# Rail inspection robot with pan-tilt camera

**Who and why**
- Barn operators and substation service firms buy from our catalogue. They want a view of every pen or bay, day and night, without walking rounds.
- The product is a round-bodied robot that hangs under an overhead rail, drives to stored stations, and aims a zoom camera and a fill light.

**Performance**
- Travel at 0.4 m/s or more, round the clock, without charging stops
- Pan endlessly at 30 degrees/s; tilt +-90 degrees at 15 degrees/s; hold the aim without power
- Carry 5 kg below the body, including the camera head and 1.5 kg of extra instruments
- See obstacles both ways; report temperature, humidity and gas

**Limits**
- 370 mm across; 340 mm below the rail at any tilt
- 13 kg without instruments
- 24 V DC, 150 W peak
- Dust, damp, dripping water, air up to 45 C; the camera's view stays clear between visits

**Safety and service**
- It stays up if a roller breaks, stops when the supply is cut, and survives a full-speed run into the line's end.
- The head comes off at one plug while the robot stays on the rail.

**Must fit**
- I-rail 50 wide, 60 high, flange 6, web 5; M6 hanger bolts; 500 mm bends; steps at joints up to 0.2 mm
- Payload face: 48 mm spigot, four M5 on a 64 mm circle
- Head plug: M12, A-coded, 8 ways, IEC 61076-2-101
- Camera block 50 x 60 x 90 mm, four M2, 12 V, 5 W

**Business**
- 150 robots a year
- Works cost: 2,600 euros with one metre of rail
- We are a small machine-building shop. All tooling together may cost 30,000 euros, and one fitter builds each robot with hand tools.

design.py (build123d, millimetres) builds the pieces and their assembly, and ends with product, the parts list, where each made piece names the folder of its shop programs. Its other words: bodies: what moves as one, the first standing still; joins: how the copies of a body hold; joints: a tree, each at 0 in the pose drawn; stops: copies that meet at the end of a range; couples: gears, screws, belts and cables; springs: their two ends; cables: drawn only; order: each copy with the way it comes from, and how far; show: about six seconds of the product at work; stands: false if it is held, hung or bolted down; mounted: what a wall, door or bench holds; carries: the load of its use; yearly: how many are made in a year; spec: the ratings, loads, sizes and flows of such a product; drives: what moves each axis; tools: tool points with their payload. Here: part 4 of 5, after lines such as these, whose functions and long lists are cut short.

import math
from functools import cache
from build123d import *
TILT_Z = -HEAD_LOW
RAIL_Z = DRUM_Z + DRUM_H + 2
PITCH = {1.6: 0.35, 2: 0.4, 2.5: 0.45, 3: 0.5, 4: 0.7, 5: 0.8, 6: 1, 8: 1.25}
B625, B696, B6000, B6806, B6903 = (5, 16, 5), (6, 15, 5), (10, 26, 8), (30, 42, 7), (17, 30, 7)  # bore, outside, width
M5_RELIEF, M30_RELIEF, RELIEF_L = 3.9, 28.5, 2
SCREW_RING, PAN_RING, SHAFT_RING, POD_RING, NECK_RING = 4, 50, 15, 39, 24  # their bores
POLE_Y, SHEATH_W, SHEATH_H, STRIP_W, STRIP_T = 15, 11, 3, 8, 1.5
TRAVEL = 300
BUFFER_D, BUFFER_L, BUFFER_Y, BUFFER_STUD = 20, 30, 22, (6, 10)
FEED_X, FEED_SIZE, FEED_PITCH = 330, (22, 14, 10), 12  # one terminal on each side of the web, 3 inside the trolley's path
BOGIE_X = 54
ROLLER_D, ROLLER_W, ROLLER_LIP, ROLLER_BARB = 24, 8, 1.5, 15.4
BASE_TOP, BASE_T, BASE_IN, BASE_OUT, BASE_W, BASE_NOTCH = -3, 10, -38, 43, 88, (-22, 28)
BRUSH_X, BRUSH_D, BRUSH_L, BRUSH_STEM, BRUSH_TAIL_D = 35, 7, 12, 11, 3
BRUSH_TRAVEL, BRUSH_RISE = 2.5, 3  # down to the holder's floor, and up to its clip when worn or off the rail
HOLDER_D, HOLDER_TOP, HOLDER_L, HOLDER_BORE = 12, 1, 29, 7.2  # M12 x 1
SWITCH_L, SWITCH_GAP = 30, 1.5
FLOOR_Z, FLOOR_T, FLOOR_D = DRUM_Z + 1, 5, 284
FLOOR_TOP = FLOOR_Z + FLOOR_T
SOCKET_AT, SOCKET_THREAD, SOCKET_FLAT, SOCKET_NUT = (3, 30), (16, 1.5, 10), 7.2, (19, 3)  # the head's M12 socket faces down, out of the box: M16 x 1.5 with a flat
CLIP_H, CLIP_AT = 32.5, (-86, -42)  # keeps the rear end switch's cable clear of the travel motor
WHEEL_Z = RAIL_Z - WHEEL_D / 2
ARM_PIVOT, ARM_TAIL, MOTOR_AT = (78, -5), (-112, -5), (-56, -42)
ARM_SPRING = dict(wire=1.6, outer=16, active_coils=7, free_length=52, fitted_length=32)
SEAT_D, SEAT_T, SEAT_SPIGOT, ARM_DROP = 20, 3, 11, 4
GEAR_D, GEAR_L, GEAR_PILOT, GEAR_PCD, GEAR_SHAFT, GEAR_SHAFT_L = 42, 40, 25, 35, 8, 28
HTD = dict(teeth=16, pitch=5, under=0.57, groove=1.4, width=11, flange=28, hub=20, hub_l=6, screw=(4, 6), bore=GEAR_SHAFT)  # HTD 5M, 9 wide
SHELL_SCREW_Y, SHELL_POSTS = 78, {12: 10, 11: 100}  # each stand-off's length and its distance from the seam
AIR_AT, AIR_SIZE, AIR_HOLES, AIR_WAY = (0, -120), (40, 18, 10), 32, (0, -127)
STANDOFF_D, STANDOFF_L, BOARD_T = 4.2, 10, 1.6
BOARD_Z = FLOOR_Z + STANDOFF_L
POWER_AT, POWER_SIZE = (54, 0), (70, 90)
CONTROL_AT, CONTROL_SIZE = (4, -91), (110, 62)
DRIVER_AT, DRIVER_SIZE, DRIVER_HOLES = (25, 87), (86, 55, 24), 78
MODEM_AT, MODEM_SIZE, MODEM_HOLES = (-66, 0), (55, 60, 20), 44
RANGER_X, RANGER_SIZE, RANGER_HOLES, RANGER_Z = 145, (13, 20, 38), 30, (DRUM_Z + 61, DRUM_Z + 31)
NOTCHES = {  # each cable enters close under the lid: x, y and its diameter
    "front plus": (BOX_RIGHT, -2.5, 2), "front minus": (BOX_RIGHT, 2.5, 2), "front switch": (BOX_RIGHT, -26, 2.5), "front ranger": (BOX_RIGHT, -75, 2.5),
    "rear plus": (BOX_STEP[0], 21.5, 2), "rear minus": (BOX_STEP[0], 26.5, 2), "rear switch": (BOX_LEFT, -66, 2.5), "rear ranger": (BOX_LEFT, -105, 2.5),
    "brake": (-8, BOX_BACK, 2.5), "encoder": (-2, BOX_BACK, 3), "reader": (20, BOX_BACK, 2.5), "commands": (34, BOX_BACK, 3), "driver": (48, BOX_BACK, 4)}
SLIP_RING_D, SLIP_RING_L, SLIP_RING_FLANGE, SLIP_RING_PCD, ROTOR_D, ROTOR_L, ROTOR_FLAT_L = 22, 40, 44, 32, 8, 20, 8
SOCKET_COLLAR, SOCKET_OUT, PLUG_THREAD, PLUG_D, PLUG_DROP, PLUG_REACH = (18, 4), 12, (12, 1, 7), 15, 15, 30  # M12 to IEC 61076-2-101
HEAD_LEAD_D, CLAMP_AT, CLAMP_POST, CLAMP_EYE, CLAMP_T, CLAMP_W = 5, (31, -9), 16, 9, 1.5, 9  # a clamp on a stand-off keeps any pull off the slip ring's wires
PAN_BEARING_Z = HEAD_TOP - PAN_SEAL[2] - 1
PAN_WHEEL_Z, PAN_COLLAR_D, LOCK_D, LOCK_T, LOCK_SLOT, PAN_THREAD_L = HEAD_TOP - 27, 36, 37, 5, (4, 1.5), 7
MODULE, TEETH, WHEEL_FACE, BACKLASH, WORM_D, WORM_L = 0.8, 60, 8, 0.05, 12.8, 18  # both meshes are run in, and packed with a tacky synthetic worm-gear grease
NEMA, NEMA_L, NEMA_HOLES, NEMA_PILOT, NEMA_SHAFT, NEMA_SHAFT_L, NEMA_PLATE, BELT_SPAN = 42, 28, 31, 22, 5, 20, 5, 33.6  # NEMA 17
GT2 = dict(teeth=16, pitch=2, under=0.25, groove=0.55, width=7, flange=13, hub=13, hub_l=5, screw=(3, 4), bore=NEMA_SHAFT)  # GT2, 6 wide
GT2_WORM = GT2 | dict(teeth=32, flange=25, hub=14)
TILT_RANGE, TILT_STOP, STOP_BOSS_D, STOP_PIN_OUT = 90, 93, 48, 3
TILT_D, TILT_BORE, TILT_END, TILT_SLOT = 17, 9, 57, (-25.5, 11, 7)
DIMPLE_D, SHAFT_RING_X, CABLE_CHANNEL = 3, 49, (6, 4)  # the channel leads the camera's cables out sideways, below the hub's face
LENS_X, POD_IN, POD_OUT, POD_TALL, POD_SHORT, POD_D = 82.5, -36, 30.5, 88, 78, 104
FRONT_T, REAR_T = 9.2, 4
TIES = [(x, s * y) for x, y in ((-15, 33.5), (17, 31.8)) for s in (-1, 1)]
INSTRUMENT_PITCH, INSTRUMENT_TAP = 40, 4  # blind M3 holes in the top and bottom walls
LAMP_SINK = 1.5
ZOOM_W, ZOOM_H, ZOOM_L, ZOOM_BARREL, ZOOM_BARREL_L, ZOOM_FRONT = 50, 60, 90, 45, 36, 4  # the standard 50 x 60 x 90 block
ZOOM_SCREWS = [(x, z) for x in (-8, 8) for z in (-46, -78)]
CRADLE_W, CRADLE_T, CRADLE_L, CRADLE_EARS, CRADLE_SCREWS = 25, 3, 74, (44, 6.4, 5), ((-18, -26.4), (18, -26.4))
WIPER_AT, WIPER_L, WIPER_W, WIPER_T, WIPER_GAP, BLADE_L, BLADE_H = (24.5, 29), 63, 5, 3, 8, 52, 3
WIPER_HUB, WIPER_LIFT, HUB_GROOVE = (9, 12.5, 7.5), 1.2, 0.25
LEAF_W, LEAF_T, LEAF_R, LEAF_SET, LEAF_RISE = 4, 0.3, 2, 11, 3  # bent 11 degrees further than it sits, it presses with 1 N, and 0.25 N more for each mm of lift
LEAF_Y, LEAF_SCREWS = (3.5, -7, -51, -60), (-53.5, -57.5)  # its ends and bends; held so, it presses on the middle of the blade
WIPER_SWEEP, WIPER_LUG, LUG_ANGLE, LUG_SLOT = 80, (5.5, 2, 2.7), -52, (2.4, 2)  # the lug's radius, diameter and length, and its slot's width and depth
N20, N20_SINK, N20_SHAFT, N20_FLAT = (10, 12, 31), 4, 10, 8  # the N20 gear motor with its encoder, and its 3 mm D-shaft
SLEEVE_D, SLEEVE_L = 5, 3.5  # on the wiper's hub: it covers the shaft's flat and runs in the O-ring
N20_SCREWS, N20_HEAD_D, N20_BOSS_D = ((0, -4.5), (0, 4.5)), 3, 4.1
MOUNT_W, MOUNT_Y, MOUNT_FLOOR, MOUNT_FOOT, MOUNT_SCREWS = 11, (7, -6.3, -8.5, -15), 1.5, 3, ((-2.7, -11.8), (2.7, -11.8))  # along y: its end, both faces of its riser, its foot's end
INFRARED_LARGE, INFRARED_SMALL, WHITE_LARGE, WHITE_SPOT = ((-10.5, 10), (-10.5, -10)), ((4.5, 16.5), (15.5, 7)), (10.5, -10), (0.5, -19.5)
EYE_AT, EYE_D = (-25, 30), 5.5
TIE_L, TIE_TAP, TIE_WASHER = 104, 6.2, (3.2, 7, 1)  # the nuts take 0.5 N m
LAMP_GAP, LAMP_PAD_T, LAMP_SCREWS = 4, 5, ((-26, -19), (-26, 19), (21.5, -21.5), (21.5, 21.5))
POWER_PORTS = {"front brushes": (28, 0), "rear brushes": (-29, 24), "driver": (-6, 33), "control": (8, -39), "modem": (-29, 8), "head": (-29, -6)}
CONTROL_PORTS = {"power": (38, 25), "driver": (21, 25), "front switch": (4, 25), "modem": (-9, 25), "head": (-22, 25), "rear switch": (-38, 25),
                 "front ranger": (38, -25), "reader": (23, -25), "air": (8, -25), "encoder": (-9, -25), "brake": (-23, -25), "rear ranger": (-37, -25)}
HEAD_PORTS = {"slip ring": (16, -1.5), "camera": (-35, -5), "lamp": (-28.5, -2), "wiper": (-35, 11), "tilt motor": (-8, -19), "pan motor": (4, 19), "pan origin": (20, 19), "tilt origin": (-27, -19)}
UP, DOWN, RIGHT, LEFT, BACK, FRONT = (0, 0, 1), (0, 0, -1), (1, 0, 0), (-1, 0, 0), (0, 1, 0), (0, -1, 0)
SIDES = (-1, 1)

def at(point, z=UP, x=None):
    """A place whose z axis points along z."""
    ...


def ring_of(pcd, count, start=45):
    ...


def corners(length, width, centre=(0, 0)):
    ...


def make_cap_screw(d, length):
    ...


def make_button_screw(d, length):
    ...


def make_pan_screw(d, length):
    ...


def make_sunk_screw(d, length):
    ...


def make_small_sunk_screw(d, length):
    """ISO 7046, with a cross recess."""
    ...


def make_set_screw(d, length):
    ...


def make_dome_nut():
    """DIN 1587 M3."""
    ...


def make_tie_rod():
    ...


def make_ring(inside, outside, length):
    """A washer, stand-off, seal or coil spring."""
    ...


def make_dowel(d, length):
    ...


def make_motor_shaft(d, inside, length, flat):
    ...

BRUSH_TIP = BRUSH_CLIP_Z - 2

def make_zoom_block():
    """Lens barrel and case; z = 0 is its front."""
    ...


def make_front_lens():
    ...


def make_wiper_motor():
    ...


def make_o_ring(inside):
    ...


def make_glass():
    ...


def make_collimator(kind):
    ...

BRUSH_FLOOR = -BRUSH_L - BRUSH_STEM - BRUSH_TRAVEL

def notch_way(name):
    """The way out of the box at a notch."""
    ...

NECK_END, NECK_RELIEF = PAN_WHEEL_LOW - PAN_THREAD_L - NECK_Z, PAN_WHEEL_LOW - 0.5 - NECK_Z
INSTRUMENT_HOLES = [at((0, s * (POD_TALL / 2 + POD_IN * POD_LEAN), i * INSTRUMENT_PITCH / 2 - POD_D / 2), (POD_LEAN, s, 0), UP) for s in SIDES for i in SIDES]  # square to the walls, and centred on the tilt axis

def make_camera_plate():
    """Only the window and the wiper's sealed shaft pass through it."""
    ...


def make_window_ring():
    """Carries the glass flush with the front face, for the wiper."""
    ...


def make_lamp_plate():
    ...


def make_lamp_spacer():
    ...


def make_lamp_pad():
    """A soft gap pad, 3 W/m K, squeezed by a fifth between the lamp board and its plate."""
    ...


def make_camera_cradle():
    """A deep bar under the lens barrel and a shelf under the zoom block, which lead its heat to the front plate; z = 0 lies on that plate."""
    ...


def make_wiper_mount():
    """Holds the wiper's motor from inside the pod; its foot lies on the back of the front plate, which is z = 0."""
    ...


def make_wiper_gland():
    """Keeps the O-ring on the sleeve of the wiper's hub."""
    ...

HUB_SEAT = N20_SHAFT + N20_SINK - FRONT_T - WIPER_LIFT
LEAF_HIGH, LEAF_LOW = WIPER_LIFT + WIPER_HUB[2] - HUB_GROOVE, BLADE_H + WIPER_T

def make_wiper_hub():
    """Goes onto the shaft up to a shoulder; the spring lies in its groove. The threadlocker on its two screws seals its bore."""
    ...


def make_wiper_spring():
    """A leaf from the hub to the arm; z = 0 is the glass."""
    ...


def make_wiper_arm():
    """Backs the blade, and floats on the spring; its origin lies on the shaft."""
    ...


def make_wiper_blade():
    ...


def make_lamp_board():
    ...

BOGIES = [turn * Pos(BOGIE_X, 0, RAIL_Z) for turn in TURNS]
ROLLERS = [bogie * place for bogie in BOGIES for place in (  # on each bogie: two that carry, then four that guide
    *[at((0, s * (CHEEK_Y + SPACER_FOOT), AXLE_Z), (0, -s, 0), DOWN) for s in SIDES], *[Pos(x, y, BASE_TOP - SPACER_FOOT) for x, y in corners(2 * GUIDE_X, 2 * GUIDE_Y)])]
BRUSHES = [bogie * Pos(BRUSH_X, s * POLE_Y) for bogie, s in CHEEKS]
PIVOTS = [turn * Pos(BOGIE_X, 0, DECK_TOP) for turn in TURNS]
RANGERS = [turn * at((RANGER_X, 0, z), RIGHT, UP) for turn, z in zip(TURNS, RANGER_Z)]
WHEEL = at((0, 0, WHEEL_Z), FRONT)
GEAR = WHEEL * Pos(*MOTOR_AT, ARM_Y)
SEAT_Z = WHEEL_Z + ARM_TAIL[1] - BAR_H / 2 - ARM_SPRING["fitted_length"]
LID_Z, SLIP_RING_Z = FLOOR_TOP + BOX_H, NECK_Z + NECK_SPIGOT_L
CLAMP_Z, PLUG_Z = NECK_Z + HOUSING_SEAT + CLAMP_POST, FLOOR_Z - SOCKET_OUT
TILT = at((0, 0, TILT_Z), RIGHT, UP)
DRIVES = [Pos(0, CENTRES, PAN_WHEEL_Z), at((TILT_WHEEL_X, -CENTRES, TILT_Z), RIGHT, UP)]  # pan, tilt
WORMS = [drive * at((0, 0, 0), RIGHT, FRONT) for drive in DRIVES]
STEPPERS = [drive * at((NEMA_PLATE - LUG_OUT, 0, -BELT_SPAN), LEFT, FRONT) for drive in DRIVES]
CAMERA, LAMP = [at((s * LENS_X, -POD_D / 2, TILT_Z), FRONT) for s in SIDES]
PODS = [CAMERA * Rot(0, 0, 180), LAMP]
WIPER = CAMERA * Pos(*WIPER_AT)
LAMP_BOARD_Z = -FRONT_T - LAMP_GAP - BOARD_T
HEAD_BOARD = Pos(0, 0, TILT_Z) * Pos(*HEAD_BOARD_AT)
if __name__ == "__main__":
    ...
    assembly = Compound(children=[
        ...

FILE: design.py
        *[pod * at((x, y, -POD_D - TIE_WASHER[2] - 3), DOWN) * make_tie_rod() for pod in PODS for x, y in TIES],  # Tie rod
        *[pod * at((x, y, -POD_D), DOWN) * make_ring(*TIE_WASHER) for pod in PODS for x, y in TIES],  # Tie washer
        *[pod * at((x, y, -POD_D - TIE_WASHER[2]), DOWN) * make_dome_nut() for pod in PODS for x, y in TIES],  # Tie nut
        CAMERA * make_camera_plate(),  # Camera plate-1
        LAMP * make_lamp_plate(),  # Lamp plate-1
        CAMERA * make_window_ring(),  # Window ring-1
        CAMERA * make_glass(),  # Window-1
        CAMERA * Pos(0, 0, -ZOOM_FRONT) * make_zoom_block(),  # Zoom block-1
        CAMERA * Pos(0, 0, -ZOOM_FRONT) * make_front_lens(),  # Zoom lens-1
        CAMERA * Pos(0, 0, -FRONT_T) * make_camera_cradle(),  # Camera cradle-1
        *[CAMERA * at((x, y, -FRONT_T - CRADLE_EARS[2]), DOWN) * make_cap_screw(3, 10) for x, y in CRADLE_SCREWS],  # Cradle screw
        *[CAMERA * at((x, -ZOOM_H / 2 - CRADLE_T, z), FRONT) * make_sunk_screw(2, 6) for x, z in ZOOM_SCREWS],  # Zoom screw
        WIPER * Pos(0, 0, N20_SINK - FRONT_T) * make_wiper_motor(),  # Wiper motor-1
        WIPER * at((0, 0, N20_SINK - FRONT_T), UP, BACK) * make_motor_shaft(3, 5.5, N20_SHAFT, N20_FLAT),  # Wiper shaft-1
        WIPER * Pos(0, 0, -FRONT_T) * make_wiper_mount(),  # Wiper mount-1
        *[WIPER * Pos(x, y, N20_SINK + MOUNT_FLOOR - FRONT_T) * make_small_sunk_screw(1.6, 3) for x, y in N20_SCREWS],  # Wiper motor screw
        *[WIPER * at((x, y, -FRONT_T - MOUNT_FOOT), DOWN) * make_cap_screw(2.5, 8) for x, y in MOUNT_SCREWS],  # Mount screw
        WIPER * Pos(0, 0, -0.65) * make_o_ring(SLEEVE_D),  # Wiper O-ring-1
        WIPER * make_wiper_gland(),  # Wiper gland-1
        WIPER * Pos(0, 0, WIPER_LIFT) * make_wiper_hub(),  # Wiper hub-1
        WIPER * make_wiper_spring(),  # Wiper spring-1
        WIPER * Pos(0, 0, LEAF_HIGH + LEAF_T) * make_pan_screw(2.5, 3),  # Leaf screw-1
        WIPER * Pos(0, 0, BLADE_H) * make_wiper_arm(),  # Wiper arm-1
        *[WIPER * Pos(0, y, LEAF_LOW + LEAF_T) * make_pan_screw(1.6, 3) for y in LEAF_SCREWS],  # Wiper arm screw
        WIPER * at((0, 5, WIPER_LIFT + HUB_SEAT / 2), BACK) * make_set_screw(2, 4),  # Wiper screw-1
        WIPER * Pos(0, 1 + BLADE_L / 2 - WIPER_L, BLADE_H) * make_wiper_blade(),  # Wiper blade-1
        *[LAMP * Pos(x, y, -LAMP_SINK) * make_collimator("large") for x, y in INFRARED_LARGE],  # Far infrared lens
        *[LAMP * Pos(x, y, -LAMP_SINK) * make_collimator("small") for x, y in INFRARED_SMALL],  # Near infrared lens
        LAMP * Pos(*WHITE_LARGE, -LAMP_SINK) * make_collimator("large"),  # Flood lens-1
        LAMP * Pos(*WHITE_SPOT, -LAMP_SINK) * make_collimator("spot"),  # Spot lens-1
        LAMP * Pos(*EYE_AT, -10) * make_dowel(EYE_D - 0.1, 10),  # Light pipe-1
        *[LAMP * Pos(x, y, -FRONT_T - LAMP_GAP) * make_lamp_spacer() for x, y in LAMP_SCREWS],  # Lamp spacer
        LAMP * Pos(0, 0, -FRONT_T - (LAMP_GAP + LAMP_PAD_T) / 2) * make_lamp_pad(),  # Lamp pad-1
        LAMP * Pos(0, 0, LAMP_BOARD_Z) * make_lamp_board(),  # Lamp board-1
        *[LAMP * at((x, y, LAMP_BOARD_Z), DOWN) * make_button_screw(3, 10) for x, y in LAMP_SCREWS],  # Lamp screw
    ])


# ---------------------------------------------------------------- the product
def n(name, *numbers):
    return [f"{name}-{k}" for k in numbers or (1,)]


def run(name, first, count):
    return n(name, *range(first, first + count))


def ones(*names):
    return [f"{name}-1" for name in names]


def spot(place, point=(0, 0, 0)):
    return [round(v, 3) for v in (place * Pos(*point)).position]


def way(place, direction=UP):
    return [round(b - a, 3) for a, b in zip(spot(place), spot(place, direction))]


def made(material, finish, **more):
    return {"material": material, "finish": finish, **more}


def bought(name, finish=None, **more):
    return {"bought": name, **({"finish": finish} if finish else {}), **more}


def thread(d, start, end, male=False, pitch=None):
    return {"male": male, "d": d, "pitch": pitch or PITCH[d], "from": list(start), "to": list(end)}


def unit_threads(holes, depth):
    return [thread(3, (s * holes / 2, 0, 0), (s * holes / 2, 0, depth)) for s in SIDES]


def tie_threads(side):
    return [thread(3, (side * x, y, -FRONT_T), (side * x, y, TIE_TAP - FRONT_T)) for x, y in TIES]


def pulley_thread(belt):
    z = belt["hub_l"] / 2
    return [thread(belt["screw"][0], (belt["hub"] / 2, 0, z), (belt["bore"] / 2, 0, z))]


ALU, PROFILE, STAINLESS = "aluminium 6061-T6", "aluminium 6063-T6", "stainless steel 303"
SILVER, GREY, HEAD_GREY, ANODISED, BLACK = "#d2d4da paint", "#b4b6c0 paint", "#b7bccb paint", "#2f3438 anodised aluminium", "#0e0e10 paint"
GEAR_MOTOR = "brushless gear motor 42 mm, 24 V 50 W 3000 rpm, planetary 19.2:1, with power-off brake and 1000-line encoder"
STEPPER = "stepper motor NEMA 17, 42 x 28, 1 A, 0.16 N m"
SLIP_RING = "capsule slip ring 22 mm, 12 ways at 2 A"
ZOOM = "25x zoom network camera block 50 x 60 x 90, 12 V 5 W"
WIPER_MOTOR = "N20 gear motor 12 V 30 rpm, 0.1 N m, with Hall encoder"
FLANGED_696, BEARING_6806 = "flanged ball bearing F696-2RS 6x15x5", "ball bearing 6806-2RS 30x42x7"

PIECES = {
    "Rail": made(PROFILE, "aluminium"),
    "Conductor sheath": made("PVC", "#d9a514 plastic"),
    "Conductor": made("copper", "copper"),
    "End stop": made(ALU, "aluminium"),
    "Fishplate": made(ALU, "aluminium"),
    "Entry ramp": made("PA12", "black plastic"),
    "Bogie base": made(ALU, ANODISED, threads=[thread(d, (BRUSH_X, y, 0), (BRUSH_X, y, -BASE_T), False, 1) for d, y in ((8, 0), (HOLDER_D, -POLE_Y), (HOLDER_D, POLE_Y))]),
    "Cheek": made(ALU, ANODISED),
    "End block": made(ALU, ANODISED),
    "Roller": made("acetal (POM)", "#2b2e32 plastic"),
    "Roller spacer": made(STAINLESS, "stainless steel"),
    "Brush holder": made("phenolic laminate", "#6b4426 plastic", threads=[thread(HOLDER_D, (0, 0, HOLDER_TOP), (0, 0, RELIEF_L - BASE_T), True, 1)]),
    "Brush spring": made("stainless steel 304", "stainless steel"),
    "King spacer": made(STAINLESS, "stainless steel"),
    "Deck": made(ALU, ANODISED),
    "Pivot housing": made(ALU, "aluminium"),
    "Guard": made("PA12", BLACK),
    "Arm hanger": made(ALU, "aluminium"),
    "Arm pin": made(STAINLESS, "stainless steel"),
    "Motor arm": made(ALU, "aluminium"),
    "Idle arm": made(ALU, "aluminium"),
    "Arm bar": made(ALU, "aluminium"),
    "Arm spring": made("stainless steel 304", "stainless steel"),
    "Spring seat": made(ALU, "aluminium"),
    "Wheel shaft": made(STAINLESS, "stainless steel"),
    "Wheel hub": made(ALU, "aluminium"),
    "Tyre": made("TPU", "#b5651d plastic"),
    "Lower plate": made(ALU, "#8b9290 paint"),
    "Rim seal": made("foam", "black rubber"),
    "Post": made(STAINLESS, "stainless steel"),
    "Power board": made("FR4", "green plastic"),
    "Control board": made("FR4", "green plastic"),
    "Board box": made("PA12", "black plastic"),
    "Box lid": made("aluminium 5052-H32", "aluminium"),
    "Front boss": made("PA12", "#c4c5cb paint"),
    "Sensor stand": made("aluminium 5052-H32", ANODISED),
    "Nose shell": made("PC-ABS", SILVER, inside="black plastic"),
    "Tail shell": made("PC-ABS", SILVER, inside="black plastic"),
    "Upper band": made("acrylic", "#0b0c10 plastic"),  # black, but clear to infrared
    "Lower band": made("acrylic", "#0b0c10 plastic"),
    "Vent filter": made("foam", "#0b0b0b plastic"),
    "Under-housing": made("aluminium A356", GREY),
    "Housing gasket": made("rubber EPDM", "black rubber"),
    "Neck": made(STAINLESS, "chrome", threads=[thread(B6806[0], (0, 0, NECK_END), (0, 0, NECK_END + PAN_THREAD_L - 0.5), True, 1)]),  # mirror-polished, not plated
    "Pan wheel": made("phosphor bronze", "bronze"),
    "Lock ring": made("brass C360", "brass", threads=[thread(B6806[0], (0, 0, 0), (0, 0, LOCK_T), False, 1)]),
    "Pan hub": made(ALU, "aluminium"),
    "Head body": made(PROFILE, HEAD_GREY),
    "Drive side plate": made(ALU, HEAD_GREY),
    "Plain side plate": made(ALU, HEAD_GREY),
    "Side gasket": made("silicone", "black rubber"),
    "Head board": made("FR4", "green plastic"),
    "Head pad": made("silicone", "#8d97a3 rubber"),
    "Worm bracket": made(ALU, "aluminium"),
    "Worm": made("alloy steel 42CrMo4", "steel"),
    "Slip ring dog": made(ALU, "aluminium"),
    "Slip ring fork": made("stainless steel 304", "stainless steel"),
    "Tilt shaft": made(STAINLESS, "stainless steel"),
    "Tilt wheel": made("phosphor bronze", "bronze"),
    "Pod tube": made(PROFILE, HEAD_GREY, threads=[thread(3, spot(hole), spot(hole, (0, 0, -INSTRUMENT_TAP))) for hole in INSTRUMENT_HOLES]),
    "Pod hub": made(ALU, "aluminium"),
    "Rear cover": made("aluminium 5052-H32", HEAD_GREY),
    "Camera plate": made(ALU, HEAD_GREY, threads=tie_threads(-1)),
    "Lamp plate": made(ALU, HEAD_GREY, threads=tie_threads(1)),
    "Window ring": made(ALU, "#25282e paint"),
    "Camera cradle": made(ALU, "aluminium"),
    "Wiper mount": made(ALU, "aluminium"),
    "Wiper gland": made("stainless steel 304", "stainless steel"),
    "Wiper hub": made(STAINLESS, "stainless steel"),
    "Wiper spring": made("stainless spring steel 301", "stainless steel", flexible=True),
    "Wiper arm": made(STAINLESS, "stainless steel"),
    "Wiper blade": made("rubber EPDM", "#4a4e55 rubber"),
    "Lamp spacer": made(ALU, "aluminium"),
    "Lamp pad": made("silicone", "#8d97a3 rubber"),
    "Lamp board": made("FR4", "white plastic"),
}
for name, piece in PIECES.items():
    piece["folder"] = name.lower().replace(" ", "_").replace("-", "_")

# Metal threads are set with medium threadlocker, which also seals those that are tapped through a wall.
# Nylon-insert nuts need none, and the shell screws have a nylon patch, since it would craze the shells.
SCREWS = {
    "ISO7380 M3x6": ("Driver screw", "Stand screw", "Board screw", "Box screw", "Sensor screw"),
    "ISO7380 M3x8": ("Pivot screw", "Slip ring screw", "Stepper screw"),
    "ISO7380 M3x10": ("Feed screw", "Unit screw", "Tilt bracket screw", "Lamp screw"), "ISO7380 M3x16": ("Block screw",),
    "ISO7380 M4x8": ("Guard screw", "Shell screw", "Clamp screw"), "ISO7380 M4x12": ("Hanger screw",), "ISO7380 M4x16": ("Gearhead screw",), "ISO7380 M4x20": ("Cheek screw", "Bar screw"),
    "ISO7380 M5x12": ("Stop screw",), "ISO7380 M5x16": ("Roller screw", "Post screw"), "ISO7380 M5x20": ("Fish bolt",),
    "ISO7045 M1.6x3": ("Wiper arm screw",), "ISO7045 M2.5x3": ("Leaf screw",),
    "ISO4762 M2.5x8": ("Mount screw",), "ISO4762 M2.5x12": ("Origin screw",), "ISO4762 M3x10": ("Cradle screw",), "ISO4762 M3x16": ("Pan bracket screw",), "ISO4762 M5x12": ("Neck screw",), "ISO4762 M5x16": ("Housing screw",), "ISO4017 M6x80": ("Spring bolt",),
    "ISO10642 M2x6": ("Zoom screw",), "ISO10642 M3x8": ("Pan hub screw",), "ISO10642 M3x10": ("Pod hub screw",), "ISO10642 M3x12": ("Side screw",), "ISO10642 M5x16": ("Deck screw",),
    "ISO4026 M2x4": ("Wiper screw",), "ISO4026 M3x4": ("Head pulley screw",), "ISO4026 M4x6": ("Travel pulley screw",),
    "TAPPING 2.2x6.5": ("Reader screw",), "TAPPING 2.9x9.5": ("Lid screw",), "TAPPING 2.9x13": ("Boss screw",),
    "ISO4035 M5": ("Worm nut",), "ISO4035 M8x1": ("Switch nut",), "ISO7040 M5": ("Fish nut",), "ISO7040 M6": ("Spring nut",), "ISO7040 M8": ("King nut",), "ISO7089 M8": ("King washer",),
    f"ROD M3x{TIE_L}": ("Tie rod",), "DIN1587 M3": ("Tie nut",), "STANDOFF M3x10": ("Stand-off",), "ISO2338 3x10": ("Pan flag", "Stop pin", "Tilt dowel"), "ISO2338 3x16": ("Tilt flag", "Pan dowel"), "ISO2338 4x12": ("Fish dowel",), "DIN6799 2.3": ("Brush clip",), "DIN6799 6": ("Pin clip",), "MAGNET 6x3": ("End magnet",),
    f"ORING {SLEEVE_D}x1": ("Wiper O-ring",), f"ORING {SCREW_RING}x1": ("Side O-ring", "Bracket O-ring"), f"ORING {PAN_RING}x1": ("Pan O-ring",), f"ORING {SHAFT_RING}x1": ("Shaft O-ring",), f"ORING {POD_RING}x1": ("Pod O-ring",),
    f"ORING {NECK_RING}x1": ("Neck O-ring",),
    "BEARING 625": ("Roller inner ring", "Roller outer ring"), "BEARING 6000": ("Main inner ring", "Main outer ring"), "BEARING 6903": ("Tilt inner ring", "Tilt outer ring"),
}
PIECES |= {name: bought(standard) for standard, names in SCREWS.items() for name in names}
PIECES |= {
    "Buffer": bought("cellular polyurethane buffer 20 x 30 with M6 stud, 4 J", "#c9b27c rubber", material="foam", grams=10, threads=[thread(BUFFER_STUD[0], (0, 0, 0), (0, 0, -BUFFER_STUD[1]), True)]),
    "Feed terminal": bought("single-pole terminal block 24 V 20 A, with a clamp for looping on", "grey plastic", grams=10, threads=unit_threads(FEED_PITCH, 7)),
    "Brush": bought("copper-graphite brush 7 x 12 on a brass stem, 5 A, with a 60 mm pigtail and bullet plug", "#5a4036 plastic", grams=3),
    "End switch": bought("Hall proximity switch M8 x 1, 5 to 24 V", "stainless steel", grams=12, threads=[thread(8, (0, 0, 0), (0, 0, SWITCH_L), True, 1)]),
    "King pin": bought("shoulder screw ISO 7379 10 x 25 M8", "stainless steel", material="stainless steel 304", threads=[thread(8, (0, 0, -25), (0, 0, -38), True)]),
    **{f"{name} stand-off": bought(f"hexagon stand-off M4 x {length}, male and female", "stainless steel", material=STAINLESS, threads=[thread(4, (0, 0, 0), (0, 0, -stud), True), thread(4, (0, 0, length), (0, 0, length - 8))])
       for name, length, stud in zip(("Long", "Short", "Clamp"), (*SHELL_POSTS, CLAMP_POST), (6, 6, 5))},
    "Pod set screw": bought("cone-point set screw ISO 4027 M3 x 12", "blackened steel", material="alloy steel 42CrMo4", threads=[thread(3, (0, 0, 0), (0, 0, -10.5), True)]),
    "Lift pad": bought("nylon pan-head screw ISO 7045 M4 x 8", "white plastic", material="PA6", threads=[thread(4, (0, 0, 0), (0, 0, -8), True)]),
    "Way bush": bought("nylon push-in bush 24", "black plastic", material="PA6"),
    "Head socket": bought("M12 panel socket, A-coded, 8 ways, 30 V 2 A, with wires", "chrome", grams=20,
                          threads=[thread(SOCKET_THREAD[0], (0, 0, 0), (0, 0, SOCKET_THREAD[2]), True, SOCKET_THREAD[1]), thread(PLUG_THREAD[0], (0, 0, -SOCKET_OUT), (0, 0, PLUG_THREAD[2] + 1 - SOCKET_OUT), False, PLUG_THREAD[1])]),
    "Socket nut": bought("connector lock nut M16 x 1.5", "chrome", material="brass C360", threads=[thread(SOCKET_THREAD[0], (0, 0, 0), (0, 0, SOCKET_NUT[1]), False, SOCKET_THREAD[1])]),
    "Head plug": bought("M12 angled plug, A-coded, 8 ways, 30 V 2 A", "black plastic", grams=20, threads=[thread(PLUG_THREAD[0], (0, 0, 0), (0, 0, PLUG_THREAD[2]), True, PLUG_THREAD[1])]),
    "Lead clamp": bought("nylon P-clip for a 5 mm cable, M4", "black plastic", material="PA6"),
    "Cable clip": bought("self-adhesive stand-off cable clip, 32 high", "white plastic", material="PA6"),
    "Worm shim": bought("shim ring DIN 988 5 x 10 x 0.5", "steel", material="spring steel"),
    "Code reader": bought("barcode scan module 5 V 1 W", "black plastic", grams=8),
    "Arm bush": bought("flanged polymer plain bearing 8 x 10 x 10", "#d8c98a plastic", material="acetal (POM)"),
    "Wheel key": bought("parallel key DIN 6885 A 4 x 4 x 12", "steel", material="steel C45"),
    "Pan key": bought("parallel key DIN 6885 A 4 x 4 x 8", "steel", material="steel C45"),
    "Tilt key": bought("parallel key DIN 6885 A 4 x 4 x 10", "steel", material="steel C45"),

    "Wheel circlip": bought("circlip DIN 471 12 x 1", "blackened steel", material="spring steel", flexible=True),
    "Tilt circlip": bought("circlip DIN 471 17 x 1", "blackened steel", material="spring steel", flexible=True),
    "Pan circlip": bought("snap ring for bores SB 42 x 1.5, without lugs", "blackened steel", material="spring steel", flexible=True),
    "Gearhead": bought(GEAR_MOTOR, "steel", grams=330, threads=[thread(4, (x, y, 0), (x, y, -8)) for x, y in ring_of(GEAR_PCD, 4)]),
    "Gearhead shaft": bought(GEAR_MOTOR, "steel", grams=20),
    "Travel motor": bought(GEAR_MOTOR, "black paint", grams=480),
    "Travel brake": bought(GEAR_MOTOR, "zinc steel", grams=170),
    "Travel encoder": bought(GEAR_MOTOR, "black plastic", grams=25),
    "Travel pulley": bought("timing pulley HTD 5M, 16 teeth, bore 8", "aluminium", material=ALU, threads=pulley_thread(HTD)),
    "Travel belt": bought("timing belt HTD 220-5M-9", "black rubber", material="rubber", grams=7),
    "Motor driver": bought("potted brushless motor driver 24 V 5 A", "#22262b paint", grams=150),
    "Modem": bought("DC power-line Ethernet modem with serial port, 24 V 3 W", "#30343a paint", grams=80, threads=unit_threads(MODEM_HOLES, 7)),
    "Air sensor": bought("temperature, humidity and gas sensor module 5 V 0.5 W", "white plastic", grams=12, threads=unit_threads(AIR_HOLES, 7)),
    "Range sensor": bought("infrared time-of-flight range sensor, 8 x 8 zones over 45 x 45 degrees, 4 m, with enable pin, 5 V 0.4 W", "black plastic", grams=10, threads=unit_threads(RANGER_HOLES, 6)),
    "Slip ring": bought(SLIP_RING, "black plastic", grams=35),
    "Slip ring rotor": bought(SLIP_RING, "black plastic", grams=8),
    "Pan inner ring": bought(BEARING_6806, "steel", material="bearing steel 100Cr6", grams=9),
    "Pan outer ring": bought(BEARING_6806, "steel", material="bearing steel 100Cr6", grams=17),
    "Worm inner ring": bought(FLANGED_696, "steel", material="bearing steel 100Cr6", grams=1.3),
    "Worm outer ring": bought(FLANGED_696, "steel", material="bearing steel 100Cr6", grams=3),
    "Pod gasket": bought("O-ring 81 x 1, silicone", "black rubber", material="silicone"),
    "Tie washer": bought("bonded sealing washer for M3, 7 x 1, stainless steel with an NBR lip", "stainless steel", material="stainless steel 304"),
    "Pan seal": bought("radial shaft seal 35 x 42 x 4", "black rubber", material="rubber NBR"),
    "Tilt seal": bought("radial shaft seal 17 x 25 x 4", "black rubber", material="rubber NBR"),
    "Stepper": bought(STEPPER, "black paint", grams=175, threads=[thread(3, (x, y, 0), (x, y, -4.5)) for x, y in corners(NEMA_HOLES, NEMA_HOLES)]),
    "Stepper shaft": bought(STEPPER, "steel", grams=6),
    "Head pulley": bought("timing pulley GT2, 16 teeth, bore 5", "aluminium", material=ALU, threads=pulley_thread(GT2)),
    "Worm pulley": bought("timing pulley GT2, 32 teeth, bore 5", "aluminium", material=ALU, threads=pulley_thread(GT2_WORM)),
    "Head belt": bought("timing belt 116-GT2-6", "black rubber", material="rubber", grams=1),
    "Cable bush": bought("nylon push-in bush 9", "black plastic", material="PA6"),
    "Slot grommet": bought("oval rubber grommet 11 x 7", "black rubber", material="rubber"),
    "Origin switch": bought("reflective optical switch 5 V", "black plastic", grams=3),
    "Window": bought("coated glass window 31.8 x 2", "#4e4778 glass", material="glass"),
    "Zoom block": bought(ZOOM, "#1c1e23 plastic", grams=230, threads=[thread(2, (x, -ZOOM_H / 2, z + ZOOM_FRONT), (x, 4 - ZOOM_H / 2, z + ZOOM_FRONT)) for x, z in ZOOM_SCREWS]),
    "Zoom lens": bought(ZOOM, "#4b4670 glass", material="glass", grams=10),
    "Wiper motor": bought(WIPER_MOTOR, "steel", grams=12, threads=[thread(1.6, (x, y, 0), (x, y, -2.5)) for x, y in N20_SCREWS]),
    "Wiper motor screw": bought("countersunk screw ISO 7046 M1.6 x 3", "stainless steel", material="stainless steel 304", threads=[thread(1.6, (0, 0, -0.7), (0, 0, -3), True)]),
    "Wiper shaft": bought(WIPER_MOTOR, "steel", grams=1),
    "Far infrared lens": bought("LED collimator lens 12.4, infrared-pass", "#30333c plastic", material="acrylic"),
    "Near infrared lens": bought("LED collimator lens 8.9, infrared-pass", "#30333c plastic", material="acrylic"),
    "Flood lens": bought("LED collimator lens 12.4, frosted", "#a9adb3 plastic", material="acrylic"),
    "Spot lens": bought("LED collimator lens 4.9, frosted", "#a9adb3 plastic", material="acrylic"),
    "Light pipe": bought("light pipe 5.4 x 10, smoked", "#101114 plastic", material="acrylic"),
}

# What moves as one. A bearing's inner ring goes with its shaft, the outer ring with its housing.
ENDS, AXES = ("front", "rear"), ("pan", "tilt")
BODIES = {
    "rail": ones("Rail", "Entry ramp") + [c for name in ("Conductor sheath", "Conductor", "End magnet", "End stop", "Buffer", "Feed terminal", "Fishplate") for c in n(name, 1, 2)]
    + [c for name in ("Stop screw", "Feed screw", "Fish dowel", "Fish bolt", "Fish nut") for c in run(name, 1, 4)],
    "carrier": ones("Deck", "Code reader", "Arm pin", "Pin clip", "Spring bolt", "Arm spring", "Spring seat", "Spring nut", "Lower plate", "Rim seal", "Power board", "Control board", "Motor driver", "Modem", "Air sensor",
                    "Front boss", "Nose shell", "Tail shell", "Upper band", "Lower band", "Vent filter", "Under-housing", "Housing gasket", "Neck", "Slip ring", "Pan wheel", "Pan key", "Lock ring", "Pan flag", "Way bush",
                    "Cable clip", "Board box", "Box lid", "Neck O-ring", "Head socket", "Socket nut", "Head plug", "Clamp stand-off", "Lead clamp", "Clamp screw")
    + [c for name, count in {"Pivot housing": 2, "Pivot screw": 8, "Main outer ring": 4, "Guard": 2, "Guard screw": 4, "Reader screw": 2, "Arm hanger": 2, "Hanger screw": 4, "Post": 4, "Post screw": 4, "Stand-off": 8,
                             "Board screw": 8, "Driver screw": 2, "Unit screw": 4, "Boss screw": 2, "Sensor stand": 2, "Stand screw": 4, "Range sensor": 2, "Sensor screw": 4, "Shell screw": 8, "Neck screw": 4,
                             "Long stand-off": 4, "Short stand-off": 4, "Deck screw": 4, "Housing screw": 4, "Box screw": 3, "Lid screw": 2, "Slip ring screw": 3, "Pan inner ring": 2}.items() for c in run(name, 1, count)],
    "head": ones("Head body", "Pan hub", "Pan O-ring", "Pan seal", "Pan circlip", "Drive side plate", "Plain side plate", "Head board", "Head pad", "Slip ring fork", "Slip ring rotor", "Slip ring dog")
    + [c for name, count in {"Pan outer ring": 2, "Pan hub screw": 6, "Side gasket": 2, "Side screw": 8, "Worm bracket": 2, "Pan bracket screw": 2, "Tilt bracket screw": 2, "Worm outer ring": 4, "Stepper": 2,
                             "Stepper screw": 8, "Head belt": 2, "Origin switch": 2, "Origin screw": 2, "Tilt outer ring": 2, "Tilt seal": 2, "Side O-ring": 8, "Bracket O-ring": 4, "Stop pin": 2,
                             "Pan dowel": 2, "Tilt dowel": 2}.items() for c in run(name, 1, count)],
    "pods": ones("Tilt shaft", "Slot grommet", "Tilt wheel", "Tilt flag", "Tilt key", "Camera plate", "Lamp plate", "Window ring", "Window", "Zoom block", "Zoom lens", "Camera cradle", "Wiper motor", "Wiper mount", "Wiper O-ring", "Wiper gland", "Flood lens", "Spot lens", "Light pipe", "Lamp board",
                 "Lamp pad", "Cable bush")
    + [c for name, count in {"Tilt circlip": 2, "Tilt inner ring": 2, "Pod tube": 2, "Pod hub": 2, "Pod hub screw": 8, "Pod set screw": 4, "Pod gasket": 4, "Rear cover": 2, "Tie rod": 8, "Tie washer": 8, "Tie nut": 8, "Cradle screw": 2,
                             "Zoom screw": 4, "Wiper motor screw": 2, "Mount screw": 2, "Far infrared lens": 2, "Near infrared lens": 2, "Lamp spacer": 4, "Lamp screw": 4, "Shaft O-ring": 2, "Pod O-ring": 2}.items() for c in run(name, 1, count)],
    "wiper": ones("Wiper shaft", "Wiper hub", "Wiper screw", "Wiper spring", "Leaf screw"),
    "wiper arm": ones("Wiper arm", "Wiper blade") + n("Wiper arm screw", 1, 2),
    "drive arm": ones("Motor arm", "Idle arm", "Arm bar", "Gearhead", "Travel motor", "Travel brake", "Travel encoder", "Travel belt") + n("Arm bush", 1, 2) + run("Bar screw", 1, 4) + run("Gearhead screw", 1, 4) + n("Main outer ring", 5, 6),
    "drive wheel": ones("Wheel shaft", "Wheel key", "Wheel hub", "Tyre", "Wheel circlip", "Travel pulley", "Travel pulley screw") + n("Main inner ring", 5, 6),
    "travel motor": ones("Gearhead shaft") + n("Travel pulley", 2) + n("Travel pulley screw", 2),
}
for b, end in enumerate(ENDS):
    BODIES[f"{end} bogie"] = [c for name, count in {"Bogie base": 1, "Cheek": 2, "Cheek screw": 4, "End block": 2, "Block screw": 4, "Roller inner ring": 6, "Roller spacer": 6, "Roller screw": 6, "Brush holder": 2, "Brush spring": 2,
                                                    "Lift pad": 2, "End switch": 1, "Switch nut": 1, "King pin": 1, "King spacer": 1, "King washer": 1, "King nut": 1, "Main inner ring": 2}.items() for c in run(name, b * count + 1, count)]
BODIES |= {f"roller {k}": n("Roller", k) + n("Roller outer ring", k) for k in range(1, 13)}
BODIES |= {f"brush {k}": n("Brush", k) + n("Brush clip", k) for k in range(1, 5)}
for k, axis in enumerate(AXES, 1):
    BODIES[f"{axis} worm"] = n("Worm", k) + n("Worm nut", k) + n("Worm shim", k) + n("Worm inner ring", 2 * k - 1, 2 * k) + n("Worm pulley", k) + n("Head pulley screw", 2 * k - 1)
    BODIES[f"{axis} motor"] = n("Stepper shaft", k) + n("Head pulley", k) + n("Head pulley screw", 2 * k)


def joined(how, first, second):
    """Joins copies pair by pair, or each of them to a single one."""
    return [[a, b, how] for a, b in zip(first, second * len(first) if len(second) == 1 else second)]


JOINS = (
    joined("glue", n("Conductor sheath", 1, 2) + n("End magnet", 1, 2), n("Rail")) + joined("glue", n("Conductor", 1, 2), n("Conductor sheath", 1, 2))
    + joined("press", run("Fish dowel", 1, 4), n("Rail") * 4)
    + [join for how in ("press", "snap") for join in joined(how, run("Roller outer ring", 1, 12), run("Roller", 1, 12))]
    + joined("press", run("Main outer ring", 1, 6), n("Pivot housing", 1, 1, 2, 2) + ones("Motor arm", "Idle arm")) + joined("press", n("Main inner ring", 5, 6), n("Wheel shaft"))
    + joined("press", n("Arm bush", 1, 2), ones("Motor arm", "Idle arm")) + joined("glue", ones("Tyre"), ones("Wheel hub"))
    + joined("press", run("Stand-off", 1, 8) + n("Way bush"), n("Lower plate")) + joined("glue", n("Cable clip"), n("Lower plate"))
    + joined("glue", ones("Rim seal", "Upper band", "Lower band", "Vent filter"), ones("Lower plate", "Nose shell", "Nose shell", "Tail shell"))
    + joined("press", n("Pan outer ring", 1, 2) + n("Pan seal"), n("Pan hub")) + joined("press", ones("Pan flag", "Tilt flag"), ones("Pan wheel", "Tilt wheel"))
    + joined("press", n("Stop pin", 1, 2) + n("Tilt dowel", 1, 2), n("Drive side plate")) + joined("press", n("Pan dowel", 1, 2), n("Head body"))
    + joined("press", run("Worm outer ring", 1, 4), n("Worm bracket", 1, 1, 2, 2)) + joined("press", run("Worm inner ring", 1, 4), n("Worm", 1, 1, 2, 2))
    + joined("press", n("Tilt outer ring", 1, 2) + n("Tilt seal", 1, 2), ones("Drive side plate", "Plain side plate") * 2)
    + joined("press", ones("Cable bush", "Slot grommet"), n("Tilt shaft")) + joined("glue", n("Slip ring dog"), n("Slip ring rotor")) + joined("glue", n("Head pad"), n("Head board"))
    + joined("glue", ones("Window ring", "Wiper gland", "Window"), ones("Camera plate", "Camera plate", "Window ring")) + joined("glue", n("Wiper blade"), n("Wiper arm"))
    + joined("glue", n("Far infrared lens", 1, 2) + n("Near infrared lens", 1, 2) + ones("Flood lens", "Spot lens", "Light pipe"), n("Lamp plate"))
    + joined("glue", n("Zoom lens"), n("Zoom block"))  # the zoom block comes with its front lens mounted
)


def hinge(name, on, place, direction=UP, moves=None, **more):
    return {"name": name, "type": "hinge", "on": on, "moves": moves or name, "at": spot(place), "axis": way(place, direction), **more}


ARM_SWING = round(math.degrees(ARM_DROP / (ARM_PIVOT[0] - ARM_TAIL[0] + SEAT_SPIGOT / 2)), 2)
BOGIE_PLAY = 0.35  # a bogie has room for 7 degrees each way, and takes 6.2 in a 500 mm bend; this is what the straight section leaves it
JOINTS = [
    {"name": "travel", "type": "slide", "on": "rail", "moves": "carrier", "at": [0, 0, RAIL_Z], "axis": RIGHT, "range": [-TRAVEL, TRAVEL]},
    hinge("pan", "carrier", Pos(0, 0, PAN_BEARING_Z), moves="head"),
    hinge("tilt", "head", TILT, moves="pods", range=[-TILT_RANGE, TILT_RANGE]),  # the controller's limits; the stop pins stand 3 degrees beyond
    hinge("wiper", "pods", WIPER, DOWN, range=[0, WIPER_SWEEP]),  # finds its park stop once, at a quarter of its voltage; from there the encoder turns it round 2 degrees short of each stop
    hinge("wiper arm", "wiper", WIPER * Pos(0, LEAF_Y[1], LEAF_HIGH), LEFT, range=[0, LEAF_RISE], flexes="Wiper spring-1"),
    hinge("drive arm", "carrier", WHEEL * Pos(*ARM_PIVOT), DOWN, range=[-ARM_SWING, 0]),  # off the rail, or as the tyre wears, it rises 1 degree more to the deck
    hinge("drive wheel", "drive arm", WHEEL),
    hinge("travel motor", "drive arm", GEAR),
    *[hinge(f"{end} bogie", "carrier", pivot, range=[-BOGIE_PLAY, BOGIE_PLAY]) for end, pivot in zip(ENDS, PIVOTS)],
    *[hinge(f"roller {k + 1}", f"{ENDS[k // 6]} bogie", place * Pos(0, 0, ROLLER_W / 2)) for k, place in enumerate(ROLLERS)],
    *[{"name": f"brush {k + 1}", "type": "slide", "on": f"{ENDS[k // 2]} bogie", "moves": f"brush {k + 1}", "at": spot(place), "axis": UP, "range": [-BRUSH_TRAVEL, 0]} for k, place in enumerate(BRUSHES)],  # on the rail; off it, each rises to its clip
    *[hinge(f"{axis} worm", "head", place) for axis, place in zip(AXES, WORMS)],
    *[hinge(f"{axis} motor", "head", place, DOWN) for axis, place in zip(AXES, STEPPERS)],
]
POLES = n("Conductor", 1, 2, 2, 1)  # the strip that each brush runs on
STOP_LIST = [
    {"joint": "travel", "at": TRAVEL, "between": ["End block-2", "Buffer-1"]}, {"joint": "travel", "at": -TRAVEL, "between": ["End block-3", "Buffer-2"]},
    {"joint": "drive arm", "at": -ARM_SWING, "between": ["Arm bar-1", "Spring seat-1"]}, {"joint": "drive arm", "at": 0, "between": ["Tyre-1", "Rail-1"]},
    *[{"joint": "wiper", "at": end, "between": ["Wiper hub-1", "Camera plate-1"]} for end in (0, WIPER_SWEEP)], {"joint": "wiper arm", "at": 0, "between": ["Wiper blade-1", "Camera plate-1"]},
    *[{"joint": f"brush {k}", "at": -BRUSH_TRAVEL, "between": [f"Brush-{k}", f"Brush holder-{k}"]} for k in range(1, 5)],
    *[{"joint": f"brush {k}", "at": 0, "between": [f"Brush-{k}", pole]} for k, pole in enumerate(POLES, 1)],
]
COUPLES = [
    {"follows": "drive wheel", "drive": "travel", "between": ["Tyre-1", "Rail-1"], "friction": True},
    {"follows": "travel motor", "drive": "drive wheel", "between": ["Travel pulley-2", "Travel pulley-1"], "belt": "Travel belt-1"},
    *[{"follows": f"roller {k}", "drive": "travel", "between": [f"Roller-{k}", "Rail-1"], "friction": True} for k in (1, 2, 7, 8)],
    {"follows": "pan worm", "drive": "pan", "ratio": -TEETH, "between": ["Worm-1", "Pan wheel-1"]},
    {"follows": "tilt worm", "drive": "tilt", "ratio": TEETH, "between": ["Worm-2", "Tilt wheel-1"]},
    *[{"follows": f"{axis} motor", "drive": f"{axis} worm", "between": n("Head pulley", k) + n("Worm pulley", k), "belt": f"Head belt-{k}"} for k, axis in enumerate(AXES, 1)],
]
SPRINGS = [
    {"copy": "Arm spring-1", "from": ["carrier", [ARM_TAIL[0], 0, SEAT_Z]], "to": ["drive arm", [ARM_TAIL[0], 0, SEAT_Z + ARM_SPRING["fitted_length"]]]},
    *[{"copy": f"Brush spring-{k + 1}", "from": [f"{ENDS[k // 2]} bogie", spot(place, (0, 0, BRUSH_FLOOR))], "to": [f"brush {k + 1}", spot(place, (0, 0, -BRUSH_L))]} for k, place in enumerate(BRUSHES)],
    {"copy": "Wiper spring-1", "from": ["wiper", spot(WIPER, (0, LEAF_Y[0], LEAF_HIGH))], "to": ["wiper arm", spot(WIPER, (0, LEAF_Y[3], LEAF_LOW))]},
]


# ---------------------------------------------------------------- order of assembly
def put(copies, side=None, travel=40, **more):
    copies = [copies] if isinstance(copies, str) else copies
    return {"put": copies, **({"from": list(side), "travel": travel} if side else {}), **more}


def group(name, *steps):
    return {"group": name, "steps": list(steps)}


def bearing(name, k, side, travel=25):
    return put(n(f"{name} inner ring", k) + n(f"{name} outer ring", k), side, travel)


def roller_steps(k):
    out = way(ROLLERS[k - 1])
    return [put(n("Roller spacer", k), out, 20), put(f"@roller {k}", out, 20), put(n("Roller screw", k), out, 25)]


def bogie_groups(b):
    cheeks, brushes = (2 * b + 1, 2 * b + 2), (2 * b + 1, 2 * b + 2)
    groups = [group(f"roller {k}", put(n("Roller", k)), bearing("Roller", k, way(ROLLERS[k - 1], DOWN))) for k in range(6 * b + 1, 6 * b + 7)]
    groups += [group(f"brush {k}", put(n("Brush holder", k)), put(n("Brush spring", k), UP), put(n("Brush", k), UP), put(n("Brush clip", k), way(BOGIES[b], LEFT), 10)) for k in brushes]
    for i, k in enumerate(cheeks):
        inward = way(ROLLERS[6 * b + i])
        groups.append(group(f"cheek {k}", put(n("Cheek", k)), *roller_steps(6 * b + i + 1), put(n("End block", k), inward), put(run("Block screw", 2 * k - 1, 2), [-v for v in inward])))
    return [*groups, group(
        f"{ENDS[b]} bogie", put(n("Bogie base", b + 1)), put(n("End switch", b + 1), DOWN), put(n("Switch nut", b + 1), DOWN), *[put(f"@brush {k}", DOWN, 20) for k in brushes], put(n("Lift pad", *cheeks), UP),
        *[step for k in range(6 * b + 3, 6 * b + 7) for step in roller_steps(k)], *[put(f"@cheek {k}", UP, 50) for k in cheeks], put(run("Cheek screw", 4 * b + 1, 4), DOWN)),
        group(f"{ENDS[b]} pivot", put(n("Pivot housing", b + 1)), bearing("Main", 2 * b + 1, DOWN), bearing("Main", 2 * b + 2, DOWN))]


# Each belt goes on together with its two flanged pulleys
def worm_drive_group(k):
    drive = DRIVES[k - 1]
    near, far, inward, below = way(drive, LEFT), way(drive, RIGHT), way(drive, FRONT), way(drive, DOWN)
    return group(
        f"{AXES[k - 1]} drive", put(n("Worm bracket", k)), put(n("Bracket O-ring", 2 * k - 1, 2 * k), way(drive)), bearing("Worm", 2 * k - 1, near), put(n("Worm", k), far, 70), bearing("Worm", 2 * k, far), put(n("Worm nut", k), far, 15),
        put(n("Stepper", k) + n("Stepper shaft", k), far, 70), put(run("Stepper screw", 4 * k - 3, 4), near), put(n("Worm shim", k), near), put(n("Worm pulley", k) + n("Head pulley", k), near), put(n("Head pulley screw", 2 * k - 1, 2 * k), inward),
        put(n("Head belt", k), in_place="wound"), put(n("Origin switch", k), below, 50), *[put(n("Slip ring fork"), below, 50)] * (k == 1), put(n("Origin screw", k), below))


def pod_steps(k, front):
    out = (2 * k - 3, 0, 0)
    return [put(n("Shaft O-ring", k), out, 20), put(f"@pod tube {k}", out, 30), put(n("Pod set screw", 2 * k - 1), FRONT, 50), put(n("Pod set screw", 2 * k), BACK, 50), put(front, FRONT, 100),
            put(f"@rear cover {k}", BACK), put(run("Tie rod", 4 * k - 3, 4), BACK, 110), put(run("Tie washer", 4 * k - 3, 4), BACK), put(run("Tie nut", 4 * k - 3, 4), BACK)]


# The gearhead's screws go in loosely; with the belt on, the motor is drawn back with 150 N and they are tightened.
# The head is plugged while it stands 120 below the carrier, on the service loop of its lead.
ORDER = [
    *bogie_groups(0), *bogie_groups(1),
    group("drive wheel", put(n("Wheel hub")), put(n("Tyre"), FRONT)),
    group("wheel shaft", put(n("Wheel shaft")), put(n("Wheel key"), RIGHT), put("@drive wheel", FRONT, 70), put(n("Wheel circlip"), FRONT, 60)),
    group("idle arm", put(n("Idle arm")), bearing("Main", 6, FRONT), put(n("Arm bush", 2), BACK)),
    group("drive arm", put(n("Motor arm")), bearing("Main", 5, BACK), put(n("Arm bush", 1), FRONT), put("@wheel shaft", BACK), put(n("Arm bar"), BACK), put(n("Bar screw", 1, 2), FRONT), put("@idle arm", BACK),
          put(n("Bar screw", 3, 4), BACK), put(ones("Gearhead", "Gearhead shaft", "Travel motor", "Travel brake", "Travel encoder"), BACK, 100), put(run("Gearhead screw", 1, 4), FRONT),
          put(n("Travel pulley", 1, 2), FRONT), put(n("Travel pulley screw", 1, 2), RIGHT, 15), put(n("Travel belt"), in_place="wound")),
    group("far guard", put(n("Guard", 2)), put(n("Code reader"), FRONT), put(n("Reader screw", 1, 2), FRONT)),
    group("trolley", put(n("Deck")), put("@front pivot", DOWN), put("@rear pivot", DOWN), put(run("Pivot screw", 1, 8), DOWN), put(n("Arm hanger", 1, 2), DOWN), put(run("Hanger screw", 1, 4), UP),
          put(run("Post", 1, 4), DOWN), put(run("Deck screw", 1, 4), UP),
          put(n("King spacer", 1, 2), UP), put("@front bogie", UP), put("@rear bogie", UP), put(n("King pin", 1, 2), UP, 90), put(n("King washer", 1, 2), DOWN), put(n("King nut", 1, 2), DOWN),
          put("@drive arm", DOWN, 70), put(n("Arm pin"), FRONT, 160), put(n("Pin clip"), LEFT, 15), put(n("Spring bolt"), UP, 140), put(n("Arm spring"), DOWN, 60), put(n("Spring seat"), DOWN, 60), put(n("Spring nut"), DOWN),
          put(n("Guard", 1), FRONT), put("@far guard", BACK), put(run("Guard screw", 1, 4), UP, 60), put(run("Long stand-off", 1, 4) + run("Short stand-off", 1, 4), UP)),
    *[group(f"{end} range sensor", put(n("Sensor stand", k)), put(n("Range sensor", k), way(RANGERS[k - 1])), put(run("Sensor screw", 2 * k - 1, 2), way(RANGERS[k - 1], DOWN))) for k, end in enumerate(ENDS, 1)],
    group("electrics", put(n("Lower plate")), put(run("Stand-off", 1, 8), DOWN), put(ones("Way bush", "Cable clip"), UP), put(n("Head socket"), DOWN), put(n("Socket nut"), UP),
          put(n("Rim seal"), UP), put(ones("Modem", "Air sensor"), DOWN), put(run("Unit screw", 1, 4), UP), put(n("Front boss"), DOWN),
          put(n("Boss screw", 1, 2), UP), put(ones("Power board", "Control board", "Motor driver"), UP), put(run("Board screw", 1, 8) + n("Driver screw", 1, 2), UP), put(n("Board box"), UP, 60), put(run("Box screw", 1, 3), UP, 60),
          *[put(f"@{end} range sensor", UP) for end in ENDS], put(run("Stand screw", 1, 4), UP, 90)),
    group("carrier", put("@electrics"), put("@trolley", UP, 100), put(run("Post screw", 1, 4), DOWN), put(n("Head plug"), DOWN)),
    worm_drive_group(1), worm_drive_group(2),
    group("pan hub", put(n("Pan hub")), bearing("Pan", 1, DOWN), bearing("Pan", 2, DOWN), put(n("Pan circlip"), DOWN, 15), put(n("Pan seal"), UP), put(n("Pan O-ring"), DOWN)),
    group("pan joint", put(n("Neck")), put("@pan hub", DOWN, 50), put(n("Pan key"), RIGHT), put(n("Pan wheel"), DOWN), put(n("Lock ring"), DOWN), put(n("Pan flag"), DOWN)),
    group("slip ring", put(ones("Slip ring", "Slip ring rotor")), put(n("Slip ring dog"), DOWN, 15)),
    group("head board", put(n("Head board")), put(n("Head pad"), DOWN)),
    group("tilt wheel", put(n("Tilt wheel")), put(n("Tilt flag"), LEFT)),
    group("tilt shaft", put(n("Tilt shaft")), put(n("Cable bush"), RIGHT), put(n("Slot grommet"), BACK), put(n("Tilt circlip", 1), RIGHT, 50), put(n("Tilt key"), UP), put("@tilt wheel", RIGHT, 50)),
    group("drive side", put(n("Drive side plate")), put(n("Stop pin", 1, 2) + run("Side O-ring", 1, 4), LEFT), put(n("Tilt seal", 1), LEFT), bearing("Tilt", 1, LEFT), put("@tilt shaft", LEFT), put("@tilt drive", FRONT, 60),
          put(n("Tilt dowel", 1, 2), RIGHT), put(n("Tilt bracket screw", 1, 2), RIGHT)),
    group("plain side", put(n("Plain side plate")), put(run("Side O-ring", 5, 4), RIGHT), put(n("Tilt seal", 2), RIGHT), bearing("Tilt", 2, RIGHT)),
    *[group(f"pod hub {k}", put(n("Pod hub", k)), put(n("Pod O-ring", k), (3 - 2 * k, 0, 0))) for k in (1, 2)],
    *[group(f"pod tube {k}", put(n("Pod tube", k)), put(f"@pod hub {k}", path=[[(2 * k - 3) * 10, 0, 0], [0, 90, 0]]), put(run("Pod hub screw", 4 * k - 3, 4), (3 - 2 * k, 0, 0))) for k in (1, 2)],
    *[group(f"rear cover {k}", put(n("Rear cover", k)), put(n("Pod gasket", 2 * k), FRONT)) for k in (1, 2)],
    group("wiper", put(n("Wiper hub")), put(n("Wiper spring"), FRONT), put(n("Leaf screw"), FRONT), put(n("Wiper arm"), BACK), put(n("Wiper arm screw", 1, 2), FRONT), put(n("Wiper blade"), BACK)),
    group("wiper motor", put(n("Wiper mount")), put(ones("Wiper motor", "Wiper shaft"), BACK), put(n("Wiper motor screw", 1, 2), FRONT)),
    group("camera", put(n("Camera plate")), put(n("Pod gasket", 1), BACK), put(n("Window ring"), FRONT), put(n("Window"), FRONT), put("@wiper motor", BACK), put(n("Mount screw", 1, 2), BACK),
          put(n("Camera cradle"), BACK), put(n("Cradle screw", 1, 2), BACK, 90),
          put(ones("Zoom block", "Zoom lens"), BACK, 100), put(run("Zoom screw", 1, 4), DOWN), put(n("Wiper O-ring"), FRONT), put(n("Wiper gland"), FRONT), put("@wiper", FRONT), put(n("Wiper screw"), UP)),
    group("lamp", put(n("Lamp plate")), put(n("Pod gasket", 3), BACK), put(n("Far infrared lens", 1, 2) + n("Near infrared lens", 1, 2) + ones("Flood lens", "Spot lens", "Light pipe"), FRONT),
          put(run("Lamp spacer", 1, 4), BACK), put(n("Lamp pad"), BACK), put(n("Lamp board"), BACK), put(run("Lamp screw", 1, 4), BACK)),
    group("nose", put(n("Nose shell")), put(n("Upper band"), LEFT, 160), put(n("Lower band"), LEFT, 160)),
    group("tail", put(n("Tail shell")), put(n("Vent filter"), RIGHT, 200)),
    group("rail", put(n("Rail")), put(n("Conductor sheath", 1, 2) + n("End magnet", 1, 2), DOWN), put(n("Conductor", 1, 2), DOWN),
          put(n("Feed terminal", 1), BACK), put(n("Feed screw", 1, 2), FRONT), put(n("Feed terminal", 2), FRONT), put(n("Feed screw", 3, 4), BACK),
          put(run("Fish dowel", 1, 4), FRONT), put(n("Entry ramp"), LEFT), put(n("Fishplate", 1), FRONT), put(n("Fishplate", 2), BACK), put(run("Fish bolt", 1, 4), FRONT), put(run("Fish nut", 1, 4), BACK)),
    put(n("Head body")), put("@pan joint", UP, 50), put(run("Pan hub screw", 1, 6), UP), put("@pan drive", path=[[0, 2.5, 0], [0, 0, -14], [100, 0, 0]]), put(n("Pan dowel", 1, 2), UP), put(n("Pan bracket screw", 1, 2), UP),
    put("@head board", LEFT, 100), put(n("Neck O-ring"), UP), put("@slip ring", UP, 70), put(run("Slip ring screw", 1, 3), UP),
    put(n("Side gasket", 1), RIGHT), put("@drive side", RIGHT, 120), put(run("Side screw", 1, 4), RIGHT), put(n("Tilt circlip", 2), LEFT), put(n("Side gasket", 2), LEFT),
    put("@plain side", LEFT), put(run("Side screw", 5, 4), LEFT), *pod_steps(1, "@camera"), *pod_steps(2, "@lamp"),
    put(n("Under-housing"), UP), put(run("Neck screw", 1, 4), UP, 70), put(n("Clamp stand-off"), UP, 60), put(n("Lead clamp"), UP), put(n("Clamp screw"), UP), put(n("Housing gasket"), UP),
    put("@carrier", UP, 120), put(run("Housing screw", 1, 4), UP, 150), put(n("Box lid"), FRONT, 200), put(n("Lid screw", 1, 2), UP), put("@tail", LEFT, 200), put("@nose", RIGHT, 170), put(run("Shell screw", 1, 8), UP),
    put("@rail", RIGHT, 750), put(n("End stop", 1, 2), BACK), put(run("Stop screw", 1, 4), FRONT), put(n("Buffer", 1), LEFT, 15), put(n("Buffer", 2), RIGHT, 15),
]


# ---------------------------------------------------------------- cables
def cable(d, colour, first, last, *points, change=None):
    """Runs through the points with round bends. It lies on the body first, and from the point numbered change on the body last."""
    corner = [Vector(*p) for p in points]
    legs = [(b - a).normalized() for a, b in zip(corner, corner[1:])]
    body = lambda k: first if k < (change or 1) else last
    through = [(first, corner[0], legs[0])]
    for k, (before, after) in enumerate(zip(legs, legs[1:]), 1):
        reach = 3.2 * d * math.tan(math.radians(before.get_angle(after)) / 2)
        through += [(body(k), corner[k] - before * reach, before), (body(k), corner[k] + after * reach, after)]
    through.append((last, corner[-1], legs[-1]))
    return {"d": d, "finish": f"{colour} rubber", "through": [[on, [round(v, 2) for v in p], [round(v, 3) for v in t]] for on, p, t in through]}


def rising(x, y, z, top):
    return [(x, y, z), (x, y, top)]


def power(port, top, dy=0):
    return rising(POWER_AT[0] + POWER_PORTS[port][0], POWER_AT[1] + POWER_PORTS[port][1] + dy, BOARD_Z + BOARD_T, top)


def control(port, top):
    return rising(CONTROL_AT[0] + CONTROL_PORTS[port][0], CONTROL_AT[1] + CONTROL_PORTS[port][1], BOARD_Z + BOARD_T, top)


def head(port, top, dy=0):
    return rising(*spot(HEAD_BOARD, (HEAD_PORTS[port][0], HEAD_PORTS[port][1] + dy, BOARD_T)), top)


def to_socket(dx, dy, top):
    return rising(SOCKET_AT[0] + dx, SOCKET_AT[1] + dy, FLOOR_Z + SOCKET_THREAD[2], top)[::-1]


def entry(name, out=26):
    """The points of a drip loop outside the box, from the top of its fall to the notch's level."""
    (x, y, _), (dx, dy, _) = NOTCHES[name], notch_way(name)
    return [(x + reach * dx, y + reach * dy, level(name) + z) for reach, z in ((out, 18), (out, -20), (5, 0))]


def level(name):
    return LID_Z - NOTCHES[name][2] / 2 - 0.1


def inside(name, reach):
    """A point in line with a notch, so far inside the box."""
    (x, y, _), (dx, dy, _) = NOTCHES[name], notch_way(name)
    return x - reach * dx, y - reach * dy, level(name)


def loop(z, *places):
    """Slack in the head, which a cable draws on as it winds round the tilt shaft."""
    return [(x, y, TILT_Z + z) for x, y in places]


BRUSH_END, SWITCH_END, BRUSH_AT = RAIL_Z + BRUSH_TIP, RAIL_Z - SWITCH_GAP - SWITCH_L, BOGIE_X + BRUSH_X
DRIVER_TOP, MODEM_FACE, RING_TOP = FLOOR_TOP + DRIVER_SIZE[2], MODEM_AT[0] + MODEM_SIZE[0] / 2, SLIP_RING_Z + 2.5
MOTOR_SIDE, MOTOR_Z, ROTOR_END = MOTOR_AT[0] + GEAR_D / 2, WHEEL_Z + MOTOR_AT[1], SLIP_RING_Z - SLIP_RING_L - ROTOR_L
LEAD_Z, SERVICE_LOOP = CLAMP_Z + CLAMP_T + HEAD_LEAD_D / 2, ((54, 0), (54, -34), (104, -34), (104, SOCKET_AT[1]))  # 200 of free lead between clamp and plug
POLES_AT = {-1: ("plus", "red"), 1: ("minus", "blue")}  # the near strip is plus, and its brushes go to pin 1 of their sockets
CLIP_Z, CHANNEL_X = FLOOR_TOP + CLIP_H, CABLE_CHANNEL[1] / 2 - TILT_END - 0.2
